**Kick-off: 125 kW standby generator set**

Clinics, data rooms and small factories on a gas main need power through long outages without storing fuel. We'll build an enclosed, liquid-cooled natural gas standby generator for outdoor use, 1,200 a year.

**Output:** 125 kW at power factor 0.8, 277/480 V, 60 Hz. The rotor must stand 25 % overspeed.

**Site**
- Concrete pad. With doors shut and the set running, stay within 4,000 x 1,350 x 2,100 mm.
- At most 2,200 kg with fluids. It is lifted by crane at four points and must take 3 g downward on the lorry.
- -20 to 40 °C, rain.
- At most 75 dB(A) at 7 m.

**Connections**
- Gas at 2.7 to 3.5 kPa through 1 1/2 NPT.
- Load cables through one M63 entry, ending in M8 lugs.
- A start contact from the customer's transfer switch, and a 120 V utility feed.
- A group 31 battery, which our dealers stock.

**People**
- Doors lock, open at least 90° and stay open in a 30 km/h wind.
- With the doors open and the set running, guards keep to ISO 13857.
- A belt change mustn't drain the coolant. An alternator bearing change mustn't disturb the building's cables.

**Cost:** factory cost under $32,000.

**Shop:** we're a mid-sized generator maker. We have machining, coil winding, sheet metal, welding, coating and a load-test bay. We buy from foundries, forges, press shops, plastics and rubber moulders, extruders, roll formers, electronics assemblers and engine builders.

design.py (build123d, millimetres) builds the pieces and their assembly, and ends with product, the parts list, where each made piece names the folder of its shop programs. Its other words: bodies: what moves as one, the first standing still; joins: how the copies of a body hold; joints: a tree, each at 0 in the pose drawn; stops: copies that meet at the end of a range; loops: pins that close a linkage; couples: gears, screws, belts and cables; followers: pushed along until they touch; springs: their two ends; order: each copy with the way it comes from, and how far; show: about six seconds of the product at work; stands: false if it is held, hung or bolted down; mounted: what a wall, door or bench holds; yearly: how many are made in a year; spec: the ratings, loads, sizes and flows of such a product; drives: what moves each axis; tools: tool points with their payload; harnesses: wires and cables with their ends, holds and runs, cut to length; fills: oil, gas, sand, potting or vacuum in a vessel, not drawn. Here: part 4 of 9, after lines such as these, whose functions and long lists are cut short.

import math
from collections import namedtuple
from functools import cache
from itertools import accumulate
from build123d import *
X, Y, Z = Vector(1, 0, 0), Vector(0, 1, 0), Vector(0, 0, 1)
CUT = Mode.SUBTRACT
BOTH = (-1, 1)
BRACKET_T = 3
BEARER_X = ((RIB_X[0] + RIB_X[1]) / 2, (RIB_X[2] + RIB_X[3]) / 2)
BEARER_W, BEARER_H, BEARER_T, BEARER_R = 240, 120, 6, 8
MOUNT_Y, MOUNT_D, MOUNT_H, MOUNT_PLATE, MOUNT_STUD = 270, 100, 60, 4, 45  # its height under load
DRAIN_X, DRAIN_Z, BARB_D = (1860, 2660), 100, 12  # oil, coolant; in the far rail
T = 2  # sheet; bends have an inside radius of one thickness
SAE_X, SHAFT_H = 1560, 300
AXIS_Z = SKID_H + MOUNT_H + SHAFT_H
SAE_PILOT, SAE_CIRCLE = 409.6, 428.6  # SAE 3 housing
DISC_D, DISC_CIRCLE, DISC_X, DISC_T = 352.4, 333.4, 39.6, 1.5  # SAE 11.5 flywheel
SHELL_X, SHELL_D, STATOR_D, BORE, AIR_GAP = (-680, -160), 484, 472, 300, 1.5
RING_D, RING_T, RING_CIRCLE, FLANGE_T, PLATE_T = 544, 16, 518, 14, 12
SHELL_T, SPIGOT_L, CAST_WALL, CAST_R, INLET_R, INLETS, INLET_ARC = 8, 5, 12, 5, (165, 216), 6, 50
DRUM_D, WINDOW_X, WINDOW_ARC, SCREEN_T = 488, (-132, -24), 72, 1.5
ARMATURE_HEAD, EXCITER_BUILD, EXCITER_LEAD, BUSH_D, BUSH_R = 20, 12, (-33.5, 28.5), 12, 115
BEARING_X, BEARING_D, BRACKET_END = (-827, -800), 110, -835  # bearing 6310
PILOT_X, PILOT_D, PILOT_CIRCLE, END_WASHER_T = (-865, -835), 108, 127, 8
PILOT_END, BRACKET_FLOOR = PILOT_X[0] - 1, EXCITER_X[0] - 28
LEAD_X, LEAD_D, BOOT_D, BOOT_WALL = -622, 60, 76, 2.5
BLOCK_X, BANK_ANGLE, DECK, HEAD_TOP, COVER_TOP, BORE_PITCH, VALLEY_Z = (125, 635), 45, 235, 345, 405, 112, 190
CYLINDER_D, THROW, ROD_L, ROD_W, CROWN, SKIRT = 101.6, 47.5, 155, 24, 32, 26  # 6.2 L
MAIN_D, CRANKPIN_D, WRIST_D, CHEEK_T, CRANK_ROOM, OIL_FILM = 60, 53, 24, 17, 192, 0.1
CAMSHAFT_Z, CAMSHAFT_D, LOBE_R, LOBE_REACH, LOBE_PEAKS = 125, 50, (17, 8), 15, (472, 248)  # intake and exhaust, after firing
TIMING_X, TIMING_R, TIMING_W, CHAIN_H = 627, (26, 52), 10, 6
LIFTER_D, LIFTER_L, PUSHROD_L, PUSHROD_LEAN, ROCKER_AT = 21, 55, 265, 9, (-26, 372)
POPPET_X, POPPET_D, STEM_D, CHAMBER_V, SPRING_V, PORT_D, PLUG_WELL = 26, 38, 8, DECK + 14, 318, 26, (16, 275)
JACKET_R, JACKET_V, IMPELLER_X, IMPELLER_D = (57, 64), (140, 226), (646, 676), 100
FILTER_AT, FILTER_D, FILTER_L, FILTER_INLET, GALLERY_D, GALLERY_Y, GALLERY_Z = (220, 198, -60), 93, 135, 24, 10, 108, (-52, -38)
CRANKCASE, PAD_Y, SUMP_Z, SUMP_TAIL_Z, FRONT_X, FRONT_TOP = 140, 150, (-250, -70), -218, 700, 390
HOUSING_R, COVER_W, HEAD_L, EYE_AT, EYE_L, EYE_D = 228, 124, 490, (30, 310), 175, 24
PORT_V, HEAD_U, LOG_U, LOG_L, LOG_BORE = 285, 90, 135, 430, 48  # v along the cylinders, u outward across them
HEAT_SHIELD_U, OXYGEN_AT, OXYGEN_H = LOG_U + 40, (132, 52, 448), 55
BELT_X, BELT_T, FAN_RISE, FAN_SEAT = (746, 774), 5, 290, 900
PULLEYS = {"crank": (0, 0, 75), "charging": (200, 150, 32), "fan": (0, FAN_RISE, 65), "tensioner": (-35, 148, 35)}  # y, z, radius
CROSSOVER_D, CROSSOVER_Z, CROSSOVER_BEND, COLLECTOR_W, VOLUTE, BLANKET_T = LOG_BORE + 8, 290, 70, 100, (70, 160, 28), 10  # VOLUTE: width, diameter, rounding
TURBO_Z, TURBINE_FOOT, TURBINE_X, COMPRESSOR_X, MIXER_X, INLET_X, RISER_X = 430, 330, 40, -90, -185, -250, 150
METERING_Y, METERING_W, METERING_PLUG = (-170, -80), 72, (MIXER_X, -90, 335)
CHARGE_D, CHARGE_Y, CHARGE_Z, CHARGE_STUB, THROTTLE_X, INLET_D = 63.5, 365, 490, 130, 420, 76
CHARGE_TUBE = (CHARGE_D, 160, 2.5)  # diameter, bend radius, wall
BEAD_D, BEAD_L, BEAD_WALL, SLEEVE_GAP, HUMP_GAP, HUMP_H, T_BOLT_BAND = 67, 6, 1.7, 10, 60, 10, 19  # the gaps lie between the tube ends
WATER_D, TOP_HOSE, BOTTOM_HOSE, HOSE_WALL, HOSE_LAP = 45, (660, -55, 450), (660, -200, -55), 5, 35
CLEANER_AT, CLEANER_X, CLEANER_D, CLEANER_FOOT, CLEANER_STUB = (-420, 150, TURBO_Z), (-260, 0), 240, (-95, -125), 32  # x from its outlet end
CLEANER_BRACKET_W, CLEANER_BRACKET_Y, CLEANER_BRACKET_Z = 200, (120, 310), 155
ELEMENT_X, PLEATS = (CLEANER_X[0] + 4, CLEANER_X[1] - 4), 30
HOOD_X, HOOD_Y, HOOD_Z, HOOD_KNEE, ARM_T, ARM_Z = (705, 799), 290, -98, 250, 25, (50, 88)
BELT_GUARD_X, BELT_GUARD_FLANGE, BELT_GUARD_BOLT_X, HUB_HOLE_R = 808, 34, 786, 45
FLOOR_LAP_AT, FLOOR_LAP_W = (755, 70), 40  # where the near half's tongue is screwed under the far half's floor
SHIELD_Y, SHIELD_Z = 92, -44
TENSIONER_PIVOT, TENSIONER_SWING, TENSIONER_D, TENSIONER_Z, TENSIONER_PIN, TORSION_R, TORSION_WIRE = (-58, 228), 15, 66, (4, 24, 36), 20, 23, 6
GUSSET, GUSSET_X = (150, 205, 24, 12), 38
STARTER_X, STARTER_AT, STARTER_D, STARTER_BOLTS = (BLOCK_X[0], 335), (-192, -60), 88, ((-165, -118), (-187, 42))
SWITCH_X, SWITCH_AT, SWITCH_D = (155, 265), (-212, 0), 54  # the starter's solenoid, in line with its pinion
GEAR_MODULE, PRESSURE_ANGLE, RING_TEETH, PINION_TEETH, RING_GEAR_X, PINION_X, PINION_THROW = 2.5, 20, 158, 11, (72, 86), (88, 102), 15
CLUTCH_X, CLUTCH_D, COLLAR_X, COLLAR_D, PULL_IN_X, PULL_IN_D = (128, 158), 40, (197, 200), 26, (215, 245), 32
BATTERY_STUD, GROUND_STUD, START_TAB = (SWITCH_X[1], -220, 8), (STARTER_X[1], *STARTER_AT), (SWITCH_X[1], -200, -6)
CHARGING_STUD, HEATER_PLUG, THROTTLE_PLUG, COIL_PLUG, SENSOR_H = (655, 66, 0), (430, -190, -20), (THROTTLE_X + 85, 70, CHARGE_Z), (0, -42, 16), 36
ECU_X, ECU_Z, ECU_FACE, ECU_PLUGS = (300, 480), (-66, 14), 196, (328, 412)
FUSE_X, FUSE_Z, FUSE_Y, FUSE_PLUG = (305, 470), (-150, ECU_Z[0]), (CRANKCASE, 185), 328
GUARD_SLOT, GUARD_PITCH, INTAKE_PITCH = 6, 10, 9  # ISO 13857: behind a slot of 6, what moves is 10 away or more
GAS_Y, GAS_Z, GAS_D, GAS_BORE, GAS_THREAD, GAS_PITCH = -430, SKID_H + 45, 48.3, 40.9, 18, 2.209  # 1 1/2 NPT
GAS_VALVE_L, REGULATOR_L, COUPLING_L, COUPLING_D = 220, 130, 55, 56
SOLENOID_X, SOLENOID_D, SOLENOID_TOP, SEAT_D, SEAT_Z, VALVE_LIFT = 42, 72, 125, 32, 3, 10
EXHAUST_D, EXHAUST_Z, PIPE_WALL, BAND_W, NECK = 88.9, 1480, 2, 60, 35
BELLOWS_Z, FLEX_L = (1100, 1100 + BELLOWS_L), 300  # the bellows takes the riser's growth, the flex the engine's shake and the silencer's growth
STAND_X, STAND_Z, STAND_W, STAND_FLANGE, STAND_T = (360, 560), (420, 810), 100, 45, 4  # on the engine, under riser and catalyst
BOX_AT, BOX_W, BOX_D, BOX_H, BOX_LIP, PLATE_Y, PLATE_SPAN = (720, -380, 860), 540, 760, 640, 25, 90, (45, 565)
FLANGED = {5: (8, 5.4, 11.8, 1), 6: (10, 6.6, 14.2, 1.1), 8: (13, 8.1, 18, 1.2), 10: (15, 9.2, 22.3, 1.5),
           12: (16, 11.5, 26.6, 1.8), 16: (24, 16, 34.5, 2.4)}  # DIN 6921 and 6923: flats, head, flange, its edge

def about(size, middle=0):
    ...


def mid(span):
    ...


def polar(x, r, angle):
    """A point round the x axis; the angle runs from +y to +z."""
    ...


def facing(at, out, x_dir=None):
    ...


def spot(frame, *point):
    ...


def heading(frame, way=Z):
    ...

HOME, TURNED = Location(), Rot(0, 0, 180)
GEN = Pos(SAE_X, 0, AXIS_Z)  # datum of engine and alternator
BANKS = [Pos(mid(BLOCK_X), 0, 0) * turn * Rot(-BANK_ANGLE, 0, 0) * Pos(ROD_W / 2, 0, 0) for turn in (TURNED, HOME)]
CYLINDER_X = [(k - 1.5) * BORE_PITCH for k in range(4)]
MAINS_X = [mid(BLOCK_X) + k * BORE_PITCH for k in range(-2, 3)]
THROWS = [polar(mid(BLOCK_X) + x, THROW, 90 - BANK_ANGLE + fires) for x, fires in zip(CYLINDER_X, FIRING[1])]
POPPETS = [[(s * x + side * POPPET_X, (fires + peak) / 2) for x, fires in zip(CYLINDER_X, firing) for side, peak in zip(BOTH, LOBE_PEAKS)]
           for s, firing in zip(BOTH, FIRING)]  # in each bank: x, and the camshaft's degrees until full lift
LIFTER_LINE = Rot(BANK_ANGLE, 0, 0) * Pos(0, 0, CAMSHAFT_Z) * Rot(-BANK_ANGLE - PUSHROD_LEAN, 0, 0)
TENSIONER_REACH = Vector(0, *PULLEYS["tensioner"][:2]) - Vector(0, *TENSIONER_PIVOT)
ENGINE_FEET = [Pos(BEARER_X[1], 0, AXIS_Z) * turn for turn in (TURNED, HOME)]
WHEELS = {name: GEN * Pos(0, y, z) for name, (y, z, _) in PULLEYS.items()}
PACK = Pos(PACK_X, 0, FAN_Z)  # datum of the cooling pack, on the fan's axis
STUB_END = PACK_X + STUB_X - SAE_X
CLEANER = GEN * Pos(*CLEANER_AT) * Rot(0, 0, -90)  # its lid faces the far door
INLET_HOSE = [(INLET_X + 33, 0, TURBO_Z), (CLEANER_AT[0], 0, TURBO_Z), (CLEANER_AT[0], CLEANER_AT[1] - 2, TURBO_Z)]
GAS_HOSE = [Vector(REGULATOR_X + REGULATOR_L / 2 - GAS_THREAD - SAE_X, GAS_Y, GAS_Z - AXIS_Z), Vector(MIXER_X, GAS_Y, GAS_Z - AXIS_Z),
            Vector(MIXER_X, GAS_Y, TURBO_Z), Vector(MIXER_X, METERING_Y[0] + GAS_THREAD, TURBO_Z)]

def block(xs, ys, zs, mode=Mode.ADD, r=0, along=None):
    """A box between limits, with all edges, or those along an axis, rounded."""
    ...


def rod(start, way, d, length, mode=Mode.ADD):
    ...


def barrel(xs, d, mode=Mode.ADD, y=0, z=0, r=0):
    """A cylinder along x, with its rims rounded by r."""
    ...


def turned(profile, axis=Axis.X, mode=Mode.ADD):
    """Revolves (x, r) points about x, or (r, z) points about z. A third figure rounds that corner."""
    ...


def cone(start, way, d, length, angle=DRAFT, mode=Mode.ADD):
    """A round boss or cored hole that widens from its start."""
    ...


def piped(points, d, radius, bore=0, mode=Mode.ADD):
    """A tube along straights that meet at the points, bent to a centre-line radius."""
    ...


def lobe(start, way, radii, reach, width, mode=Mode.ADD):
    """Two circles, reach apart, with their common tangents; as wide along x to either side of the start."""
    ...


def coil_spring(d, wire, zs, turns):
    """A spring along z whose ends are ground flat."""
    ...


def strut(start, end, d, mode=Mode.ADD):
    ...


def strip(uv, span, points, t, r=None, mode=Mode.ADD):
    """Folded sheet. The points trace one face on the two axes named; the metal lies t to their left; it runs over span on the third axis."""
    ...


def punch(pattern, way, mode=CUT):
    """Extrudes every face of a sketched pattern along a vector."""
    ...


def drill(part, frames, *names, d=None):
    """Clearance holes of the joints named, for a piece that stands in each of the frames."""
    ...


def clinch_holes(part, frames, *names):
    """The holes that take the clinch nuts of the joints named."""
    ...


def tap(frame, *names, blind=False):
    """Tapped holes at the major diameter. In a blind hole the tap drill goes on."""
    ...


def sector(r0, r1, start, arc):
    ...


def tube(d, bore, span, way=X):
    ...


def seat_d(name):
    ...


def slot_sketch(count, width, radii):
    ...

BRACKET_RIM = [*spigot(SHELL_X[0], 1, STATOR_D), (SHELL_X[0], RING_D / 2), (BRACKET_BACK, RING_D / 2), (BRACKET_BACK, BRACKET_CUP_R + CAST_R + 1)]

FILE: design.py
def make_inlet_screen():
    """Keeps fingers out of the end bracket's air inlets."""
    with BuildPart() as part:
        with BuildSketch(Plane.YZ):
            Circle(STATOR_D / 2)
            Circle(BRACKET_RIM[-1][1] + 1, mode=CUT)
            add([sector(r, r + 8, (k + 0.5) * 360 / INLETS - INLET_ARC / 2, INLET_ARC) for r in range(INLET_R[0] + 3, INLET_R[1], 10) for k in range(INLETS)], mode=CUT)
        extrude(amount=SCREEN_T, dir=-X)
        drill(part, [GEN * Pos(SHELL_X[0] - FLANGE_T, 0, 0)], "inlet screen")
    return part.part


def make_pilot_rotor():
    return tube(80, seat_d("pilot"), (PILOT_END, PILOT_X[1]))


def make_pilot_stator():
    with BuildPart() as part:
        barrel((BRACKET_END - 6, BRACKET_END), 144)
        barrel((PILOT_END - 28, BRACKET_END), PILOT_D, r=3)
        barrel((PILOT_END - 24, BRACKET_END), 82, CUT)
        drill(part, [GEN], "pilot")
    return part.part


def make_lead_bush():
    with BuildPart() as part:
        barrel((-3, 0), BUSH_D + 6, r=1)
        barrel((0, CAST_WALL + 1), BUSH_D)
        barrel((-3, CAST_WALL + 1), 6.2, CUT)
    return part.part

def make_lead_boot():
    """A grommet's groove at each end holds it in the shell and in the box's floor; the folds between them take the set's shake."""
    neck, mouth_r, crown, floor = LEAD_D / 2, BOOT_D / 2, SHELL_D / 2, BOX_AT[2] - AXIS_Z
    under = math.sqrt((crown - SHELL_T) ** 2 - (neck + 2) ** 2)
    folds = [((neck, mouth_r - 1)[k % 2], crown + 7 * (k + 1)) for k in range(7)]
    with BuildPart() as part:
        turned([(neck - BOOT_WALL, under - 4), (neck, under - 4), (neck + 2, under), (neck, under), (neck, crown), (neck + 5, crown), (neck + 5, crown + 3), *folds,
                (mouth_r + 2, floor), (mouth_r, floor), (mouth_r, floor + T), (mouth_r + 5, floor + T), (mouth_r + 5, floor + T + 3),
                (mouth_r - 4, floor + T + 3), (mouth_r - 4, floor), *[(r - BOOT_WALL, z) for r, z in folds[::-1]]], Axis.Z)
    return part.part


# ---------------------------------------------------------------- Engine and starter: bought units
BLOCK_JOINTS = ("housing", "starter", "engine feet", "hood", "belt shields")


def water_jacket():
    with BuildPart() as part:
        with BuildSketch(Plane.XY.offset(JACKET_V[0])), Locations(*[(x, 0) for x in CYLINDER_X]):
            Circle(JACKET_R[1])
            Circle(JACKET_R[0], mode=CUT)
        extrude(amount=JACKET_V[1] - JACKET_V[0])
    return part.part


def jacket_mouth(k, end, inboard, v):
    """A point in the jacket of bank k at its rear (-1) or front (1) end, so many degrees round toward the valley."""
    _, along, across = polar(0, mid(JACKET_R), inboard)
    return spot(BANKS[k], end * BOTH[k] * (CYLINDER_X[-1] + along), -across, v)


def coolant_ways():
    """From the bottom hose through both jackets and the pump to the top hose; without the heads' passages"""
    x, y, _ = TOP_HOSE
    piped([BOTTOM_HOSE, (*BOTTOM_HOSE[:2], 20), (x, y, 20), TOP_HOSE], WATER_D - 7, 35, mode=CUT)
    barrel((IMPELLER_X[0] - 2, IMPELLER_X[1] + 2), IMPELLER_D + 6, CUT, z=FAN_RISE)
    strut((x, -y, VALLEY_Z - 15), (x, -y, FAN_RISE), 28, CUT)
    add([bank * water_jacket() for bank in BANKS], mode=CUT)
    for k, s in enumerate(BOTH):
        strut(jacket_mouth(k, 1, 35, 170), (x, -s * y, VALLEY_Z), 14, CUT)
    strut(*(jacket_mouth(k, -1, 15, 216) for k in (0, 1)), 12, CUT)


def filter_ways():
    """To and from the oil filter, through the block's wall and the filter's head."""
    x, y, top = FILTER_AT
    for at, z in zip((x + FILTER_INLET, x), GALLERY_Z):
        piped([(at, GALLERY_Y, z), (at, y, z), (at, y, top - 12)], GALLERY_D - 1, 6, mode=CUT)


def oil_ways():
    """From the pump to the filter, and from there along the main gallery to each main bearing."""
    front, (feed, gallery) = MAINS_X[-1], GALLERY_Z
    piped([(front, 0, SUMP_Z[1]), (front, 0, feed), (front, GALLERY_Y, feed), (FILTER_AT[0] + FILTER_INLET / 2, GALLERY_Y, feed)], GALLERY_D, 8, mode=CUT)
    barrel((MAINS_X[0] - 5, front + 5), GALLERY_D, CUT, GALLERY_Y, gallery)
    filter_ways()
    for x in MAINS_X:
        strut((x, GALLERY_Y, gallery), (x, 0, 0), 5, CUT)


def make_engine_block():
    with BuildPart() as bank:
        block(about(BLOCK_X[1] - BLOCK_X[0], -ROD_W / 2), about(170), (60, DECK))
        for x in CYLINDER_X:
            rod((x, 36, 110), Z, 108, DECK - 125)
    with BuildPart() as bores:
        for x in CYLINDER_X:
            rod((x, 0, DECK), -Z, CYLINDER_D, 2 * THROW + CROWN + SKIRT + 10)
        for x, _ in POPPETS[1]:
            for d, length in ((LIFTER_D + OIL_FILM, CAMSHAFT_D / 2 + LIFTER_L), (STEM_D + 3, PUSHROD_L)):
                rod(spot(LIFTER_LINE, x, 0, 0), heading(LIFTER_LINE), d, length)
    with BuildPart() as part:
        turned([(0, 0), (0, HOUSING_R), (BLOCK_X[0] - 15, HOUSING_R), (BLOCK_X[0], HOUSING_R - 6), (BLOCK_X[0], 0)])
        barrel((RING_GEAR_X[0] - 4, BLOCK_X[0]), CLUTCH_D + 6, Mode.ADD, *SWITCH_AT)  # the starter's nose
        block(BLOCK_X, about(2 * CRANKCASE), (SUMP_Z[1], 60))
        block(BLOCK_X, about(180), (0, VALLEY_Z))
        with Locations(*BANKS):
            add(bank.part)
        block((BLOCK_X[1], FRONT_X), about(200), (SUMP_Z[1], 210), r=45, along=Axis.X)  # timing cover
        block((BLOCK_X[1], FRONT_X), about(180), (150, FRONT_TOP), r=10, along=Axis.X)  # water pump and thermostat
        barrel((FRONT_X, BELT_X[0] - 8), 90, z=FAN_RISE)
        block((FRONT_X, HOOD_X[0] + 30), about(100), (FRONT_TOP - 30, FRONT_TOP))
        for s in BOTH:
            block((FRONT_X - ARM_T, FRONT_X), (0, s * HOOD_Y), ARM_Z)  # accessory arms
            block(about(96, BEARER_X[1] - SAE_X), (0, s * PAD_Y), (SUMP_Z[1] + 2, 10))
        rod(TOP_HOSE, -Z, WATER_D, 70)
        piped([BOTTOM_HOSE, (*BOTTOM_HOSE[:2], 20), (BOTTOM_HOSE[0], -90, 20)], WATER_D, 35)
        coolant_ways()
        oil_ways()
        with Locations(*BANKS):
            add(bores.part, mode=CUT)
        for throw in THROWS:  # bays between the five main bearings
            lobe(X * throw.X, -Z, [CRANK_ROOM / 2] * 2, CRANK_ROOM / 2, 2 * (ROD_W + CHEEK_T + 1), CUT)
        lobe(X * TIMING_X, Z, [r + CHAIN_H + 2 for r in TIMING_R], CAMSHAFT_Z, TIMING_W + 4, CUT)
        barrel((BLOCK_X[0] + 20, TIMING_X), CAMSHAFT_D + OIL_FILM, CUT, z=CAMSHAFT_Z)
        barrel((0, 100), SAE_PILOT, CUT)
        barrel((RING_GEAR_X[0] - 1, BLOCK_X[0]), CLUTCH_D - 3, CUT, *SWITCH_AT)
        barrel((0, FRONT_X), MAIN_D + OIL_FILM, CUT)
        barrel((IMPELLER_X[1], BELT_X[0]), 30 + OIL_FILM, CUT, z=FAN_RISE)
        tap(GEN, *BLOCK_JOINTS)
    return part.part


def belt_wheel(name, rim=4):
    r = PULLEYS[name][2]
    barrel((BELT_X[0] - 3, BELT_X[1] + 3), 2 * r)
    for x, s in zip(BELT_X, BOTH):
        barrel((x + s * 0.5, x + s * 3), 2 * (r + rim))


def gear(teeth):
    """A spur gear with a tooth on the x axis; each flank is an arc through three points of its involute."""
    pitch, slope = GEAR_MODULE * teeth / 2, math.radians(PRESSURE_ANGLE)
    radii = (pitch - 1.25 * GEAR_MODULE, pitch, pitch + GEAR_MODULE)
    pressures = [math.acos(min(1, pitch * math.cos(slope) / r)) for r in radii]
    halves = [90 / teeth + math.degrees(math.tan(slope) - slope - math.tan(p) + p) for p in pressures]
    right, left = ([Vector(r, 0).rotate(Axis.Z, s * half) for r, half in zip(radii, halves)] for s in BOTH)
    with BuildLine() as tooth:
        ThreePointArc(*right)
        Line(right[2], left[2])
        ThreePointArc(*left)
        Line(left[0], right[0].rotate(Axis.Z, 360 / teeth))
    with BuildSketch() as sketch:
        make_face([edge.rotate(Axis.Z, 360 * k / teeth) for k in range(teeth) for edge in tooth.edges()])
    return sketch.sketch


def make_crankshaft():
    back = RING_GEAR_X[1]
    with BuildPart() as part:
        barrel((30, back), 380)  # flywheel
        barrel((back, 99.9), 110)
        barrel((back, BELT_X[0]), MAIN_D)
        add(tube(2 * MAIN_D, 2 * TIMING_R[0], about(TIMING_W + 2, TIMING_X)), mode=CUT)
        for x, y, z in THROWS:
            way = Vector(0, y, z).normalized()
            barrel(about(2 * ROD_W, x), MAIN_D, CUT)
            barrel(about(2 * ROD_W, x), CRANKPIN_D, y=y, z=z)
            for cheek in about(2 * ROD_W + CHEEK_T, x):
                lobe(X * cheek, way, (40, 33), THROW, CHEEK_T)
                extrude(Plane(X * cheek, x_dir=way, z_dir=X) * sector(20, 78, 110, 140), CHEEK_T / 2, both=True)  # counterweight
        barrel((FRONT_X + 0.1, BELT_X[0]), 80)
        barrel((FRONT_X + 10, BELT_X[0] - 8), 180, r=3)  # damper
        belt_wheel("crank")
        barrel((30, DISC_X), DISC_D, CUT)
        barrel((30, 62), 200, CUT)
        tap(GEN, "flywheel")
        extrude(Plane.YZ.offset(back) * gear(RING_TEETH), back - RING_GEAR_X[0], dir=-X)
    return part.part


def make_connecting_rod():
    width = ROD_W - 1
    with BuildPart() as part:
        lobe((0, 0, 0), Z, (17, 11), ROD_L, 16)
        for s in BOTH:
            lobe((s * 8, 0, 50), Z, (10, 7), ROD_L - 78, 10, CUT)
        barrel(about(width), CRANKPIN_D + 18)
        block(about(width - 4), about(82), about(40), r=8, along=Axis.Z)  # bosses of the cap's bolts
        barrel(about(width), WRIST_D + 11, z=ROD_L)
        for d, z in ((CRANKPIN_D, 0), (WRIST_D, ROD_L)):
            barrel(about(width), d + OIL_FILM, CUT, z=z)
    return part.part


def make_piston():
    r = (CYLINDER_D - OIL_FILM) / 2
    rings = [(r - inset, z + dz) for z in (14, 20, 25) for inset, dz in ((0.6, 0), (0, 0), (0, 2), (0.6, 2))]
    with BuildPart() as part:
        turned([(0, 10 - SKIRT), (r - 5, 10 - SKIRT), (r - 3, -SKIRT), (r, -SKIRT), *rings[2:], (r - 0.6, CROWN), (0, CROWN)], Axis.Z)
        block(about(ROD_W), about(2 * r - 16), (-SKIRT, CROWN - 9), CUT)
        barrel(about(ROD_W), WRIST_D)
    return part.part


def make_camshaft():
    with BuildPart() as part:
        barrel((MAINS_X[0], TIMING_X), 28, z=CAMSHAFT_Z)
        barrel(about(TIMING_W, TIMING_X), 2 * TIMING_R[1], z=CAMSHAFT_Z)
        for x in MAINS_X:
            barrel(about(14, x), CAMSHAFT_D, z=CAMSHAFT_Z)
        for bank, poppets in zip(BANKS, POPPETS):
            for x, lag in poppets:
                lobe(spot(bank * LIFTER_LINE, x, 0, 0), heading(bank * LIFTER_LINE).rotate(Axis.X, lag), LOBE_R, LOBE_REACH, 14)
    return part.part


def make_timing_chain():
    with BuildPart() as part:
        for lift, mode in ((CHAIN_H, Mode.ADD), (OIL_FILM / 2, CUT)):
            lobe(X * TIMING_X, Z, [r + lift for r in TIMING_R], CAMSHAFT_Z, TIMING_W, mode)
    return part.part


def valve_train(x, lag):
    """Lifter, pushrod, rocker, valve, spring and retainer."""
    u, v = ROCKER_AT
    rise = max(LOBE_R[0], LOBE_R[1] + LOBE_REACH * math.cos(math.radians(lag)))
    foot, head, pivot = spot(LIFTER_LINE, x, 0, rise), spot(LIFTER_LINE, x, 0, rise + PUSHROD_L), Vector(x, u, v)
    lift = (rise - LOBE_R[0]) * u / (head.Y - u)
    tip, face = Vector(x, 0, v - lift), CHAMBER_V - lift
    with BuildPart() as part:
        rod(foot, head - foot, LIFTER_D, LIFTER_L)
        strut(foot, head, STEM_D)
        barrel(about(18, x), 26, y=u, z=v)
        for end in (head, tip):
            lobe(pivot, (end - pivot).normalized(), (11, 6), (end - pivot).length, 12)
        strut((x, 0, face), tip, STEM_D)
        rod((x, 0, face), -Z, POPPET_D, 3)
        add(Pos(x, 0, 0) * tube(28, 20, (SPRING_V, tip.Z - 16), Z))
        rod(tip - Z * 16, Z, 26, 4)
    return part.part


def make_valve_gear(poppets):
    u, v = ROCKER_AT
    with BuildPart() as part:
        barrel(about(4 * BORE_PITCH - 20), 16, y=u, z=v)
        for k in (-1, 0, 1):
            block(about(22, k * BORE_PITCH), about(26, u), (HEAD_TOP, v + 13), r=4, along=Axis.Z)
        add([valve_train(*poppet) for poppet in poppets])
    return part.part


def make_fan_hub():
    with BuildPart() as part:
        barrel((IMPELLER_X[0], BELT_X[0]), 30)
        barrel((IMPELLER_X[1] - 4, IMPELLER_X[1]), IMPELLER_D)  # the water pump's impeller
        extrude(Plane.YZ.offset(IMPELLER_X[1]) * slot_sketch(6, 4, (22, IMPELLER_D / 2 - 1)), 24, dir=-X)
        barrel((BELT_X[0] - 8 + OIL_FILM, BELT_X[0]), 50)
        belt_wheel("fan")
        barrel((BELT_X[1], FAN_SEAT), 80)
        barrel((FAN_SEAT, FAN_SEAT + 4), 38)
        tap(WHEELS["fan"], "fan")
    return part.part


def make_charging_alternator():
    with BuildPart() as part:
        barrel((BLOCK_X[1] + 7, BELT_X[0] - 8), 120, r=14)
        block((FRONT_X - ARM_T, FRONT_X), about(50), (ARM_Z[1] - PULLEYS["charging"][1], 0))
        with BuildSketch(Plane.YZ.offset(BLOCK_X[1] + 25)):
            with PolarLocations(60, 16):
                Rectangle(10, 8)
        extrude(amount=20, mode=CUT)
        barrel((FRONT_X, BELT_X[0]), 17.1, CUT)
        rod(CHARGING_STUD, -Y, 16, 14)
        terminal_stud(CHARGING_STUD, Y, 6)
    return part.part


def make_charging_pulley():
    with BuildPart() as part:
        barrel((FRONT_X + 0.1, BELT_X[1] + 8), 17)
        belt_wheel("charging")
    return part.part


def torsion_legs(mode=Mode.ADD):
    """The ends of the tensioner's spring, which stand in holes of the case and the arm."""
    floor, rim, _ = TENSIONER_Z
    for s, z in zip(BOTH, (floor - 3, rim - 3)):
        rod((0, s * TORSION_R, z), Z, TORSION_WIRE - 0.2, 8, mode)


def make_belt_tensioner():
    (floor, rim, top), r = TENSIONER_Z, TENSIONER_D / 2
    with BuildPart() as part:
        turned([(0, 0), (r, 0), (r, rim - OIL_FILM), (r - 4, rim - OIL_FILM), (r - 4, floor), (TENSIONER_PIN / 2, floor),
                (TENSIONER_PIN / 2, top + OIL_FILM), (15, top + OIL_FILM), (15, top + 3), (0, top + 3)], Axis.Z)
        extrude(Plane.XY.offset(rim) * sector(r - 5, r + 1, 170 - TENSIONER_SWING, 20 + 2 * TENSIONER_SWING), 7, dir=-Z, mode=CUT)
        torsion_legs(CUT)
    return part.part


def make_tensioner_arm():
    (_, rim, top), r, reach = TENSIONER_Z, TENSIONER_D / 2, TENSIONER_REACH.length
    back, front = (x - FRONT_X + s * 4 for x, s in zip(BELT_X, BOTH))
    with BuildPart() as part:
        with BuildSketch(Plane.XY.offset(rim)):
            Circle(r)
            SlotCenterPoint((reach / 2, 0), (reach, 0), 36)
            Circle((TENSIONER_PIN + OIL_FILM) / 2, mode=CUT)
            with Locations((reach / 2, 0)):
                Rectangle(12.8, 12.8, mode=CUT)  # a 1/2 in drive slackens the belt
        extrude(amount=top - rim)
        extrude(Plane.XY.offset(rim) * sector(r - 4, r, 170, 20), 6, dir=-Z)  # stop lug
        for zs, d in (((top, back), 30), ((back, front), 17), ((front, front + 4), 30)):
            strut(*((reach, 0, z) for z in zs), d)
        torsion_legs(CUT)
    return part.part


def make_tensioner_spring():  # wound up to 30 N m as fitted
    with BuildPart() as part:
        add(tube(2 * TORSION_R + TORSION_WIRE, 2 * TORSION_R - TORSION_WIRE, TENSIONER_Z[:2], Z))
        torsion_legs()
    return part.part


def make_tensioner_pulley():
    with BuildPart() as part:
        belt_wheel("tensioner", 2)
        barrel((BELT_X[0] - 3.9, BELT_X[1] + 3.9), 28)
        barrel((FRONT_X, FAN_SEAT), 17.1, CUT)
    return part.part


def belt_outline(lift):
    """The loop that lies lift outside the belt's ribs; the tensioner runs on its back."""
    wheels = [(Vector(y, z), lift + (-r - BELT_T if name == "tensioner" else r)) for name, (y, z, r) in PULLEYS.items()]
    pairs = list(zip(wheels, wheels[1:] + wheels[:1]))
    ways = [(b - a).normalized().rotate(Axis.Z, math.degrees(math.asin((ra - rb) / (b - a).length))) for (a, ra), (b, rb) in pairs]
    runs = [(a + way.cross(Z) * ra, b + way.cross(Z) * rb) for ((a, ra), (b, rb)), way in zip(pairs, ways)]
    with BuildSketch() as sketch:
        with BuildLine():
            for run, following, way in zip(runs, runs[1:] + runs[:1], ways):
                Line(*run)
                TangentArc(run[1], following[0], tangent=way)
        make_face()
    return sketch.sketch


def make_belt():
    with BuildPart() as part:
        with BuildSketch(Plane.YZ.offset(BELT_X[0])):
            add(belt_outline(BELT_T))
            add(belt_outline(0), mode=CUT)
        extrude(amount=BELT_X[1] - BELT_X[0], dir=X)
    return part.part


def make_cylinder_head():
    with BuildPart() as ways:
        with BuildSketch(Plane.XY.offset(DECK)):
            SlotOverall(CYLINDER_D - 4, 76)
        extrude(amount=CHAMBER_V - DECK)
        rod((0, 0, DECK), Z, 12, HEAD_TOP - DECK)
        strut(Z * PLUG_WELL[1], Z * HEAD_TOP, PLUG_WELL[0])
        for s in BOTH:  # intake toward the valley, exhaust outward
            x = s * POPPET_X
            piped([(x, 0, CHAMBER_V), (x, 0, PORT_V), (0, s * 48, PORT_V), (0, s * HEAD_U, PORT_V)], PORT_D, 20)
            strut((x, 0, DECK), (x, 0, HEAD_TOP), STEM_D + OIL_FILM)
            strut((x, 0, SPRING_V), (x, 0, HEAD_TOP), 30)
            rod(spot(LIFTER_LINE, x, 0, 0), heading(LIFTER_LINE), STEM_D + 3, PUSHROD_L)
    with BuildPart() as part:
        block(about(HEAD_L), about(2 * HEAD_U), (DECK, HEAD_TOP), r=15, along=Axis.Z)
        with BuildSketch(Plane.XY.offset(HEAD_TOP)), GridLocations(BORE_PITCH, 2 * HEAD_U - 20, 5, 2):  # head bolts
            RegularPolygon(7.5, 6, major_radius=False)
        extrude(amount=8)
        with Locations(*[(x, 0) for x in CYLINDER_X]):
            add(ways.part, mode=CUT)
        with BuildSketch(Plane((-HEAD_L / 2, *EYE_AT), x_dir=Z.rotate(Axis.X, BANK_ANGLE), z_dir=-X)):  # lifting eye
            SlotCenterPoint((EYE_L / 2, 0), (EYE_L, 0), 2 * EYE_D)
            with Locations((EYE_L, 0)):
                Circle(EYE_D / 2, mode=CUT)
        extrude(amount=BEARER_T)
    return part.part


def make_valve_cover():
    with BuildPart() as part:
        block(about(470), about(COVER_W), (HEAD_TOP, COVER_TOP), r=25, along=Axis.Z)
        fillet(part.edges().group_by(Axis.Z)[-1], 18)
        block(about(484), about(140), (HEAD_TOP, HEAD_TOP + 6), r=20, along=Axis.Z)
        rod((0, 0, COVER_TOP), Z, 42, 24)  # filler and breather
        block(about(460), about(COVER_W - 6), (DECK, COVER_TOP - 3), CUT, 20)
        for x in CYLINDER_X:
            for d, mode in ((PLUG_WELL[0] + 5, Mode.ADD), (PLUG_WELL[0], CUT)):
                strut((x, 0, HEAD_TOP), (x, 0, COVER_TOP), d, mode)
    return part.part


def make_ignition_coil():
    with BuildPart() as part:  # with its boot and spark plug
        rod((0, 0, 0), Z, 36, 6)
        for d, v in ((PLUG_WELL[0] - 1, PLUG_WELL[1]), (12, CHAMBER_V), (3, CHAMBER_V - 4)):
            rod((0, 0, 0), -Z, d, COVER_TOP - v)
        block(about(52), about(56), (4, 34), r=5)
        block(about(24), (COIL_PLUG[1], 0), about(16, COIL_PLUG[2]))
    return part.part


def make_sump():
    with BuildPart() as part:
        block((BLOCK_X[0] + 12, 440), about(250), (SUMP_Z[0], 0), r=25)
        block((BLOCK_X[0] + 12, BLOCK_X[1] - 8), about(240), (mid(SUMP_Z), 0), r=20)
        block(BLOCK_X, about(2 * CRANKCASE), (SUMP_Z[1] - 8, 0))
        split(bisect_by=Plane.XY.offset(SUMP_Z[1]), keep=Keep.BOTTOM)
        rod((DRAIN_X[0] - SAE_X, 0, SUMP_TAIL_Z), Y, BARB_D, 155)
        block((BLOCK_X[0] + 18, 434), about(228), (SUMP_Z[0] + 6, 0), CUT, 20)
        block((BLOCK_X[0] + 50, BLOCK_X[1] - 14), about(220), (mid(SUMP_Z) + 6, 0), CUT, 15)
        rod((DRAIN_X[0] - SAE_X, 0, SUMP_TAIL_Z), Y, BARB_D - 4, 155, CUT)
    return part.part


def make_thermostat():
    with BuildPart() as part:
        add(tube(WATER_D - 7, 26, (0, 2), Z))
        block(about(30), about(3), (0, 2))
        turned([(0, -32), (6, -32), (6, -10), (14, -10), (14, -8), (2, -8), (2, 2), (0, 2)], Axis.Z)  # wax capsule, disc and pin
    return part.part


def make_oil_pump():  # with its pickup and strainer; without its gears
    front, run_z, strainer = MAINS_X[-1], mid(SUMP_Z) + 35, Vector(300, 0, SUMP_Z[0] + 30)
    way = [(front, 0, SUMP_Z[1]), (front, 0, run_z), (strainer.X, 0, run_z), strainer]
    with BuildPart() as part:
        block(about(26, front), about(80), (SUMP_Z[1] - 22, SUMP_Z[1]), r=10, along=Axis.Z)
        for d, mode in ((20, Mode.ADD), (17, CUT)):
            piped(way, d, 30, mode=mode)
            cone(strainer, -Z, d, 16, 65, mode)
    return part.part


def make_dipstick():
    x, y, low, top = 490, -370, -110, 230
    with BuildPart() as part:
        piped([(x, -120, low), (x, y, low), (x, y, top)], 10, 120)
        with Locations(facing((x, y, top + 15), Y)):
            Torus(15, 6)
    return part.part


def hose_bead(end, inward):
    add(facing(end, inward) * tube(BEAD_D, CHARGE_D - 1, (0, BEAD_L), Z))


def make_intake_manifold():
    plenum, neck = about(424, mid(BLOCK_X)), [(THROTTLE_X, 0, 370), (THROTTLE_X, 0, CHARGE_Z), (THROTTLE_X, CHARGE_STUB, CHARGE_Z)]
    runners = [(spot(bank, x, -HEAD_U, PORT_V), heading(bank, -Y)) for bank in BANKS for x in CYLINDER_X]
    with BuildPart() as foot:
        block(about(3 * BORE_PITCH + 70), (-HEAD_U - 10, -HEAD_U), about(56, PORT_V), r=14, along=Axis.Y)
    with BuildPart() as part:
        add([bank * foot.part for bank in BANKS])
        block((THROTTLE_X - 45, THROTTLE_PLUG[0]), about(40, THROTTLE_PLUG[1]), about(90, CHARGE_Z), r=14, along=Axis.Y)  # electronic throttle
        for wall, runner_d, mode in ((0, 42, Mode.ADD), (4, PORT_D, CUT)):
            block((plenum[0] + wall, plenum[1] - wall), about(160 - 2 * wall), (295 + wall, 380 - wall), mode, 25 - wall, Axis.X)
            block((plenum[0] + 42 + wall, plenum[1] - 27 - wall), about(130 - 2 * wall), (310, 420 - wall), mode, 30 - wall)
            piped(neck, CHARGE_D - 2 * wall, 45, mode=mode)
            for start, way in runners:
                rod(start, way, runner_d, 112, mode)
        block(about(CHARGE_D - 4, THROTTLE_X), about(36, THROTTLE_PLUG[1]), about(2, CHARGE_Z))  # its butterfly, wide open
        hose_bead(neck[-1], -Y)
        for x in STAND_X:
            block((x - STAND_FLANGE, x), about(STAND_W), (STAND_Z[0] - 28, STAND_Z[0]), r=6, along=Axis.Z)
        tap(GEN, "exhaust supports")
    return part.part


def make_exhaust_manifold(rear):
    """rear: the sign of the bank's x at the open end."""
    with BuildPart() as part:
        barrel(about(LOG_L), LOG_BORE + 12, y=LOG_U, z=PORT_V)
        fillet(part.edges().filter_by(GeomType.CIRCLE).sort_by(Axis.X)[rear < 0], 15)
        for x in CYLINDER_X:
            rod((x, HEAD_U, PORT_V), Y, 42, LOG_U - HEAD_U)
            block(about(80, x), (HEAD_U, HEAD_U + 10), about(52, PORT_V), r=12, along=Axis.Y)
            with BuildSketch(Plane((x, HEAD_U, PORT_V), X, Y)), GridLocations(60, 0, 2, 1):
                RegularPolygon(6.5, 6, major_radius=False)
            extrude(amount=14)
        for s in BOTH:
            strut((s * BORE_PITCH, LOG_U, PORT_V), (s * BORE_PITCH, HEAT_SHIELD_U, PORT_V), 18)
        barrel((rear * LOG_L / 2, rear * (15 - LOG_L / 2)), LOG_BORE, CUT, LOG_U, PORT_V)
        for x in CYLINDER_X:
            rod((x, HEAD_U, PORT_V), Y, PORT_D, LOG_U - HEAD_U, CUT)
        tap(GEN * BANKS[1], "heat shields")
    return part.part


def up_pipe(k):
    log = spot(BANKS[k], -BOTH[k] * LOG_L / 2, LOG_U, PORT_V)
    return [log, (TURBINE_X, log.Y, log.Z), (TURBINE_X, log.Y, CROSSOVER_Z)]


def make_crossover_pipe():
    way = up_pipe(1) + up_pipe(0)[::-1]
    with BuildPart() as part:
        piped(way, CROSSOVER_D, CROSSOVER_BEND)
        block(about(VOLUTE[0], TURBINE_X), about(COLLECTOR_W), (CROSSOVER_Z - 10, TURBINE_FOOT), r=12, along=Axis.Z)
        piped(way, LOG_BORE, CROSSOVER_BEND, mode=CUT)
        strut((TURBINE_X, 0, CROSSOVER_Z), (TURBINE_X, 0, TURBINE_FOOT), LOG_BORE - 4, CUT)
    return part.part


def make_pipe_blanket(k):
    return bent_tube([*up_pipe(k), (TURBINE_X, BOTH[k] * COLLECTOR_W / 2, CROSSOVER_Z)], CROSSOVER_D + 2 * BLANKET_T, CROSSOVER_BEND, BLANKET_T)


def volute(cover=0, mode=Mode.ADD):
    width, d, r = VOLUTE
    barrel(about(width + 2 * cover, TURBINE_X), d + 2 * cover, mode, z=TURBO_Z, r=r + cover)


def make_turbine_blanket():
    through = about(2 * VOLUTE[0], TURBINE_X)
    with BuildPart() as part:
        volute(BLANKET_T)
        volute(mode=CUT)
        barrel(through, EXHAUST_D + 4, CUT, z=TURBO_Z)
        block(about(VOLUTE[0] - 6, TURBINE_X), about(84), (TURBINE_FOOT, TURBO_Z), CUT)
        block(about(20, TURBINE_X), (0, VOLUTE[1]), about(18, TURBO_Z), CUT)  # the wastegate's lever comes through
    return part.part


def make_turbocharger():
    middle = mid((COMPRESSOR_X, TURBINE_X))
    outlet = [(TURBINE_X, 0, TURBO_Z), (RISER_X, 0, TURBO_Z), (RISER_X, 0, BELLOWS_Z[0] - AXIS_Z)]
    with BuildPart() as wheel:
        turned([(-26, 0), (-26, 6), (-22, 6), (-22, 32), (-19, 32), (-8, 12), (20, 7), (20, 0)])
        extrude(Plane.YZ.offset(-20) * slot_sketch(8, 1.5, (4, 31)), 34, dir=X)
    with BuildPart() as part:
        volute()
        block(about(60, TURBINE_X), about(80), (TURBINE_FOOT, 380), r=12, along=Axis.Z)
        barrel((COMPRESSOR_X, TURBINE_X), 70, z=TURBO_Z)
        barrel(about(74, COMPRESSOR_X), 190, z=TURBO_Z, r=32)
        barrel((MIXER_X + 35, COMPRESSOR_X), INLET_D, z=TURBO_Z)
        rod((COMPRESSOR_X, 0, CHARGE_Z), -Y, CHARGE_D, CHARGE_STUB)
        hose_bead((COMPRESSOR_X, -CHARGE_STUB, CHARGE_Z), Y)
        piped(outlet, EXHAUST_D, 60)
        rod(OXYGEN_AT, -Y, 28, 20)
        barrel(about(40, COMPRESSOR_X), 64, y=115, z=TURBO_Z, r=10)  # the wastegate's capsule, rod and lever
        barrel((COMPRESSOR_X, TURBINE_X), 6, y=115, z=TURBO_Z)
        block(about(14, TURBINE_X), (70, 122), about(12, TURBO_Z))
        for s, d in zip(BOTH, (8, 14)):  # oil feed and drain
            inner, low = BLOCK_X[0] + 14, HOUSING_R + 25
            piped([(x, s * 22, z) for x, z in ((middle, TURBO_Z), (middle, low), (inner, low), (inner, VALLEY_Z))], d, 18)
        rod((COMPRESSOR_X, 0, CHARGE_Z), -Y, CHARGE_D - 12, CHARGE_STUB, CUT)
        barrel(about(50, COMPRESSOR_X), 150, CUT, z=TURBO_Z, r=15)
        barrel((MIXER_X, COMPRESSOR_X), INLET_D - 8, CUT, z=TURBO_Z)
        barrel(about(50, TURBINE_X), 136, CUT, z=TURBO_Z, r=18)
        strut((TURBINE_X, 0, TURBINE_FOOT), (TURBINE_X, 0, TURBO_Z), LOG_BORE - 4, CUT)
        piped(outlet, EXHAUST_D - 10, 60, mode=CUT)
        with Locations(Pos(TURBINE_X, 0, TURBO_Z), Pos(COMPRESSOR_X, 0, TURBO_Z) * TURNED):
            add(wheel.part)
    return part.part


def make_oxygen_sensor():
    with BuildPart() as part:
        add(make_engine_sensor())
        rod((0, 0, 0), Z, 13, OXYGEN_H)
    return part.part


def make_gas_mixer():
    with BuildPart() as part:
        barrel((MIXER_X - 25, MIXER_X + 35), 116, z=TURBO_Z, r=5)
        barrel((INLET_X + 5, MIXER_X), INLET_D, z=TURBO_Z)
        rod((MIXER_X, 0, TURBO_Z), -Y, COUPLING_D, -METERING_Y[1])
        barrel((INLET_X, COMPRESSOR_X), INLET_D - 8, CUT, z=TURBO_Z)
        rod((MIXER_X, 0, TURBO_Z), -Y, SEAT_D, -METERING_Y[1], CUT)
    return part.part


def make_fuel_control_valve():
    """The electronic pressure regulator: it holds the gas at the mixer's air pressure, trimmed by the oxygen sensor."""
    x, y, z = METERING_PLUG
    with BuildPart() as part:
        block(about(METERING_W, x), METERING_Y, about(METERING_W, TURBO_Z), r=12, along=Axis.Y)
        block(about(METERING_W - 12, x), (y - 60, y), (z - 22, TURBO_Z), r=8, along=Axis.Z)  # actuator and pressure sensor
        rod(GAS_HOSE[-1], -Y, GAS_D, GAS_THREAD, CUT)
        rod((x, 0, TURBO_Z), -Y, SEAT_D, -METERING_Y[0], CUT)
        block(about(2, x), about(SEAT_D - 4, y - 30), about(SEAT_D + 2, TURBO_Z))  # its butterfly, wide open
    return part.part


def terminal_stud(at, way, d):
    """A stud with its nut, which leaves room for the ring terminals."""
    rod(at, way, d, 2 * d)
    with BuildSketch(Plane(Vector(at) + way * d / 2, z_dir=way)) as nut:
        RegularPolygon(FLANGED[d][0] / 2, 6, major_radius=False)
    extrude(nut.sketch, 0.8 * d)


def make_starter():
    """Motor, reduction gear and solenoid in one case."""
    reach, gear_case = Vector(0, *SWITCH_AT) - Vector(0, *STARTER_AT), (STARTER_X[0], CLUTCH_X[1] + 5)
    with BuildPart() as part:
        barrel(STARTER_X, STARTER_D, Mode.ADD, *STARTER_AT, r=6)
        barrel(SWITCH_X, SWITCH_D, Mode.ADD, *SWITCH_AT, r=4)
        lobe((mid(gear_case), *STARTER_AT), reach.normalized(), (STARTER_D / 2 + 2, SWITCH_D / 2 + 2), reach.length, gear_case[1] - gear_case[0])
        for root, tip in zip((STARTER_AT, SWITCH_AT), STARTER_BOLTS):
            ear = Vector(0, *tip) - Vector(0, *root)
            lobe((STARTER_X[0] + PLATE_T / 2, *root), ear.normalized(), (26, 13), ear.length, PLATE_T)
        drill(part, [GEN], "starter")
        barrel((STARTER_X[0], COLLAR_X[1]), COLLAR_D + 2, CUT, *SWITCH_AT)
        barrel((CLUTCH_X[0] - OIL_FILM, CLUTCH_X[1] + OIL_FILM), CLUTCH_D + OIL_FILM, CUT, *SWITCH_AT)
        barrel((PULL_IN_X[0] - PINION_THROW, PULL_IN_X[1]), PULL_IN_D + OIL_FILM, CUT, *SWITCH_AT)
        for at in (BATTERY_STUD, GROUND_STUD):
            terminal_stud(at, X, 10)
        block((START_TAB[0], START_TAB[0] + 8), about(6.3, START_TAB[1]), about(0.8, START_TAB[2]))
    return part.part


def splines(xs, play=0, mode=Mode.ADD):
    with BuildSketch(Plane.XY.offset(xs[0])) as section:
        Circle((13 + play) / 2)
        add(slot_sketch(6, 3.5 + play, (5, 8 + play)))
    extrude(section.sketch, xs[1] - xs[0], mode=mode)


def make_starter_clutch():
    with BuildPart() as part:
        strut(Z * CLUTCH_X[0], Z * CLUTCH_X[1], CLUTCH_D)
        splines(CLUTCH_X, OIL_FILM, CUT)
    return part.part


def make_starter_pinion():
    with BuildPart() as part:
        extrude(Plane.XY.offset(PINION_X[0]) * gear(PINION_TEETH), PINION_X[1] - PINION_X[0], dir=Z)
        cone(Z * PINION_X[0], Z, GEAR_MODULE * PINION_TEETH, PINION_THROW, 45, Mode.INTERSECT)  # lead-in of the teeth
        splines((PINION_X[1], COLLAR_X[0]))
        strut(Z * COLLAR_X[0], Z * COLLAR_X[1], COLLAR_D)
    return part.part


def make_starter_spring():  # 55 free: 22 N at rest, 43 N in mesh
    return coil_spring(COLLAR_D - 5, 1.6, (CLUTCH_X[1], COLLAR_X[0]), 5)


def make_starter_plunger():
    with BuildPart() as part:
        strut(Z * PULL_IN_X[0], Z * PULL_IN_X[1], PULL_IN_D)
        strut(Z * COLLAR_X[1], Z * PULL_IN_X[0], STEM_D)
    return part.part

def make_oil_filter():
    x, _, top = FILTER_AT
    with BuildPart() as part:
        rod(FILTER_AT, -Z, FILTER_D, FILTER_L)
        fillet(part.edges().group_by(Axis.Z)[0], 5)
        rod(Vector(FILTER_AT) - Z * 3, -Z, FILTER_D - 3, FILTER_L - 6, CUT)
        rod(FILTER_AT, -Z, 36, 12)
        block(about(80, x), (CRANKCASE, 240), (top, top + 32), r=8, along=Axis.Y)
        filter_ways()
    return part.part


def make_oil_element():
    return tube(FILTER_D - 17, 30, (3 - FILTER_L, -12), Z)


def make_engine_control_unit():
    with BuildPart() as part:
        block(ECU_X, (CRANKCASE, ECU_FACE - 20), ECU_Z, r=8, along=Axis.Y)
        block(about(160, mid(ECU_X)), (CRANKCASE, ECU_FACE), about(30, mid(ECU_Z)), r=4, along=Axis.Y)
    return part.part


def make_engine_fuse_box():
    with BuildPart() as part:
        block(FUSE_X, FUSE_Y, FUSE_Z, r=6, along=Axis.Y)
        block((FUSE_PLUG + 25, FUSE_X[1] - 5), (FUSE_Y[1], FUSE_Y[1] + 18), about(70, mid(FUSE_Z)), r=5, along=Axis.Y)  # lid over the fuses and the start relay
    return part.part


def make_block_heater():
    boss = (HEATER_PLUG[0], -CRANKCASE, HEATER_PLUG[2])
    with BuildPart() as part:
        rod(boss, -Y, 50, 34)
        rod(boss, -Y, 22, boss[1] - HEATER_PLUG[1])
    return part.part


def make_engine_sensor():
    with BuildPart() as part:
        with BuildSketch():
            RegularPolygon(11, 6, major_radius=False)
        extrude(amount=10)
        rod((0, 0, 0), Z, 17, SENSOR_H)
    return part.part


# ---------------------------------------------------------------- Round the engine
def make_engine_foot():
    with BuildPart() as part:
        strip("yz", about(MOUNT_D), [(PAD_Y, 12), (PAD_Y, -SHAFT_H), (MOUNT_Y + MOUNT_D / 2, -SHAFT_H)], PLATE_T, 20)
        drill(part, ENGINE_FEET[1:], "engine feet", "mounts above")
    return part.part


def make_foot_gusset():
    reach, rise, clip, nose = GUSSET
    with BuildPart() as part:
        with BuildSketch(Plane.YZ):
            Polygon((clip, 0), (reach, 0), (reach, nose), (nose, rise), (0, rise), (0, clip), align=None)
        extrude(amount=BEARER_T / 2, both=True)
    return part.part


def make_cleaner_bracket():
    (rear, front), top, outer = about(CLEANER_BRACKET_W, CLEANER_AT[0]), TURBO_Z + CLEANER_FOOT[1], CLEANER_BRACKET_Y[1]
    with BuildPart() as part:
        strip("xz", CLEANER_BRACKET_Y, [(rear, CLEANER_BRACKET_Z), (rear, top), (front, top), (front, CLEANER_BRACKET_Z)], -BRACKET_T)
        barrel(SHELL_X, SHELL_D, CUT)
        with BuildSketch(Plane.YZ.offset(rear)) as slant:
            Polygon((outer - 110, CLEANER_BRACKET_Z), (outer, CLEANER_BRACKET_Z), (outer, CLEANER_BRACKET_Z + 110), align=None)
        punch(slant, X * CLEANER_BRACKET_W)
        drill(part, [GEN], "cleaner")
    return part.part


def make_air_cleaner():
    with BuildPart() as part:
        barrel(CLEANER_X, CLEANER_D - 10, r=12)
        barrel((CLEANER_X[0] + 40, CLEANER_X[0] + 55), CLEANER_D)  # the lid's rim
        barrel((0, CLEANER_STUB), INLET_D)
        block(about(120, CLEANER_FOOT[0]), about(120), (CLEANER_FOOT[1], 0), r=10, along=Axis.Z)
        rod((-75, 0, 0), Z, 100, 160)
        rod((-75, 0, 0), Z, 94, 160, CUT)
        barrel(ELEMENT_X, CLEANER_D - 18, CUT, r=8)
        barrel((ELEMENT_X[1], CLEANER_STUB), INLET_D - 6, CUT)
        tap(CLEANER, "cleaner")
    return part.part


def make_paper_element():
    with BuildPart() as part:
        with BuildSketch(Plane.YZ.offset(ELEMENT_X[0])):
            Polygon(*(Vector(60 + 28 * (k % 2), 0).rotate(Axis.Z, 180 * k / PLEATS) for k in range(2 * PLEATS)), align=None)
        extrude(amount=ELEMENT_X[1] - ELEMENT_X[0])
        for x, s in zip(ELEMENT_X, BOTH):
            barrel((x, x - s * 12), 180)
        barrel((ELEMENT_X[0] + 12, ELEMENT_X[1]), 112, CUT)
    return part.part


def make_heat_shield():
    section = [(HEAT_SHIELD_U - back, PORT_V + s * (20 + back)) for s in BOTH for back in (0, 32)[::s]]
    with BuildPart() as part:
        strip("yz", about(LOG_L - 30), section, -SCREEN_T)
        drill(part, [GEN * BANKS[1]], "heat shields")
    return part.part


HOOD_SIDE = [(HOOD_Y, HOOD_Z), (HOOD_Y, HOOD_KNEE), (HOOD_Y - FRONT_TOP + HOOD_KNEE, FRONT_TOP)]
HOOD_OUTLINE = HOOD_SIDE + [(-y, z) for y, z in HOOD_SIDE[::-1]]


def make_belt_hood():
    with BuildPart() as part:
        strip("yz", HOOD_X, HOOD_OUTLINE, -T)
        for s in BOTH:
            block((FRONT_X - ARM_T, HOOD_X[0]), (s * HOOD_Y, s * (HOOD_Y + T)), ARM_Z)
        drill(part, [GEN], "hood")
        clinch_holes(part, [GEN], "belt guard")
        with BuildSketch(Plane.XZ.offset(HOOD_Y + T)) as slots:
            with Locations((HOOD_X[0] + 38, mid((HOOD_Z, HOOD_KNEE)))), GridLocations(0, GUARD_PITCH, 1, 32):
                SlotOverall(62, GUARD_SLOT)
        punch(slots, Y * 2 * (HOOD_Y + T))
    return part.part


def belt_guard(side, floor):
    """Half of what shuts the hood below and in front. It lies outside the hood and is open toward the fan's hub, so it draws out sideways."""
    front, inner, back = BELT_GUARD_X, side * 0.5, BELT_GUARD_X - BELT_GUARD_FLANGE
    knee, ridge = ((side * y, z) for y, z in HOOD_SIDE[1:])
    wall, top = side * (HOOD_Y + 2 * T), FRONT_TOP + 2 * T
    vents = [(side * y, z) for y, end in ((50, 205), (140, 345), (230, 260)) for z in range(HOOD_Z + 14, end, GUARD_PITCH)]
    with BuildPart() as part:
        with BuildSketch(Plane.YZ.offset(front - T)):
            Polygon(*[(inner, floor + 2 * T), (knee[0], floor + 2 * T), knee, ridge, (inner, FRONT_TOP)][::side], align=None)
            with Locations((0, FAN_RISE)):
                Circle(HUB_HOLE_R, mode=CUT)
            with Locations(*vents):
                SlotOverall(82, GUARD_SLOT, mode=CUT)
        extrude(amount=T)
        strip("yx", (floor + 2 * T, HOOD_KNEE), [(wall - side * 4 * T, front), (wall, front), (wall, back)], -side * T)
        strip("zx", (inner, ridge[0]), [(top - 4 * T, front), (top, front), (top, back)], -T)
        strip("zx", (inner, knee[0]), [(floor + 4 * T, front), (floor, front), (floor, HOOD_X[0] - T)], T)
        with BuildSketch(Plane.XY.offset(floor)) as slots:
            with Locations((mid(HOOD_X), side * 186)), GridLocations(0, GUARD_PITCH, 1, 19):
                SlotOverall(80, GUARD_SLOT)
        punch(slots, Z * T)
        drill(part, [GEN], "belt guard")
    return part.part


def make_near_belt_guard():
    floor, (x, y) = HOOD_Z - 2 * T, FLOOR_LAP_AT
    with BuildPart() as part:
        add(belt_guard(-1, floor))
        block(about(FLOOR_LAP_W, x), (-y, y + 15), (floor, floor + T), r=5, along=Axis.Z)
        drill(part, [GEN], "guard floors")
    return part.part


def make_far_belt_guard():
    with BuildPart() as part:
        add(belt_guard(1, HOOD_Z - T))
        clinch_holes(part, [GEN], "guard floors")
    return part.part


def belt_shield(side, inner):
    """Guards the belt behind, from the timing cover outward, and lets the fan draw through."""
    slots = [Vector(side * y, z) for y in (146, 237) for z in range(HOOD_Z + 14, HOOD_KNEE, GUARD_PITCH) if not ARM_Z[0] < z < ARM_Z[1]]
    with BuildPart() as part:
        with BuildSketch(Plane.YZ.offset(FRONT_X)):
            Polygon(*[(side * y, z) for y, z in (*HOOD_SIDE, *inner)][::side], align=None)
            with Locations(PULLEYS["charging"][:2]):
                Circle(63, mode=CUT)
            with Locations(*[at for at in slots if (at - Vector(PULLEYS["charging"][:2])).length > 90]):
                SlotOverall(83, GUARD_SLOT, mode=CUT)
        extrude(amount=T)
        drill(part, [GEN], "belt shields")
    return part.part


def make_near_belt_shield():
    return belt_shield(-1, [(SHIELD_Y, FRONT_TOP), (SHIELD_Y, SHIELD_Z), (1 - SHIELD_Y, SHIELD_Z), (1 - SHIELD_Y, HOOD_Z)])


def make_far_belt_shield():
    return belt_shield(1, [(SHIELD_Y, FRONT_TOP), (SHIELD_Y, HOOD_Z)])


def bent_tube(points, d, radius, wall):
    with BuildPart() as part:
        piped(points, d, radius, d - 2 * wall)
    return part.part


HOT_PIPE, COLD_PIPE = ([(x, s * (CHARGE_STUB + SLEEVE_GAP), CHARGE_Z), (x, s * CHARGE_Y, CHARGE_Z), (STUB_END - HUMP_GAP, s * CHARGE_Y, CHARGE_Z)]
                       for x, s in zip((COMPRESSOR_X, THROTTLE_X), BOTH))


def make_bead_ring():
    """Slipped on a charge pipe's end and fused to it round the rim, which rounds the hose's lead-in."""
    return tube(BEAD_D, BEAD_D - 2 * BEAD_WALL, (0, BEAD_L), Z)


def make_hot_charge_pipe():
    return bent_tube(HOT_PIPE, *CHARGE_TUBE)


def make_cold_charge_pipe():
    return bent_tube(COLD_PIPE, *CHARGE_TUBE)


def make_charge_hose(gap, humps=()):
    """The bead at each end stretches it by 5%; humps let the engine move against the cooler."""
    r, end = CHARGE_D / 2, gap / 2 + HOSE_LAP
    bore = [(r, -end), *[(r + rise, z + run) for z in humps for run, rise in ((-13, 0), (-3, HUMP_H), (3, HUMP_H), (13, 0))], (r, end)]
    with BuildPart() as part:
        turned([(radius + HOSE_WALL, z) for radius, z in bore] + bore[::-1], Axis.Z)
    return part.part


def make_inlet_hose():
    return bent_tube(INLET_HOSE, INLET_D + 2 * HOSE_WALL, 90, HOSE_WALL)


def make_hose_clamp(bore, wall=HOSE_WALL, band=12):
    d = bore + 2 * wall
    with BuildPart() as part:
        Cylinder(d / 2 + 0.8, band)
        block((d / 2 + 0.2, d / 2 + band - 2), about(2 * band - 2), about(band), r=band / 4, along=Axis.Y)
        Hole(d / 2)
    return part.part


def water_hose(stub, way, radiator_stub):
    end = spot(GEN.inverse() * PACK, *radiator_stub) + X * HOSE_LAP
    return bent_tube([Vector(stub) - way * HOSE_LAP, (*stub[:2], end.Z), end], WATER_D + 2 * HOSE_WALL, 75, HOSE_WALL)
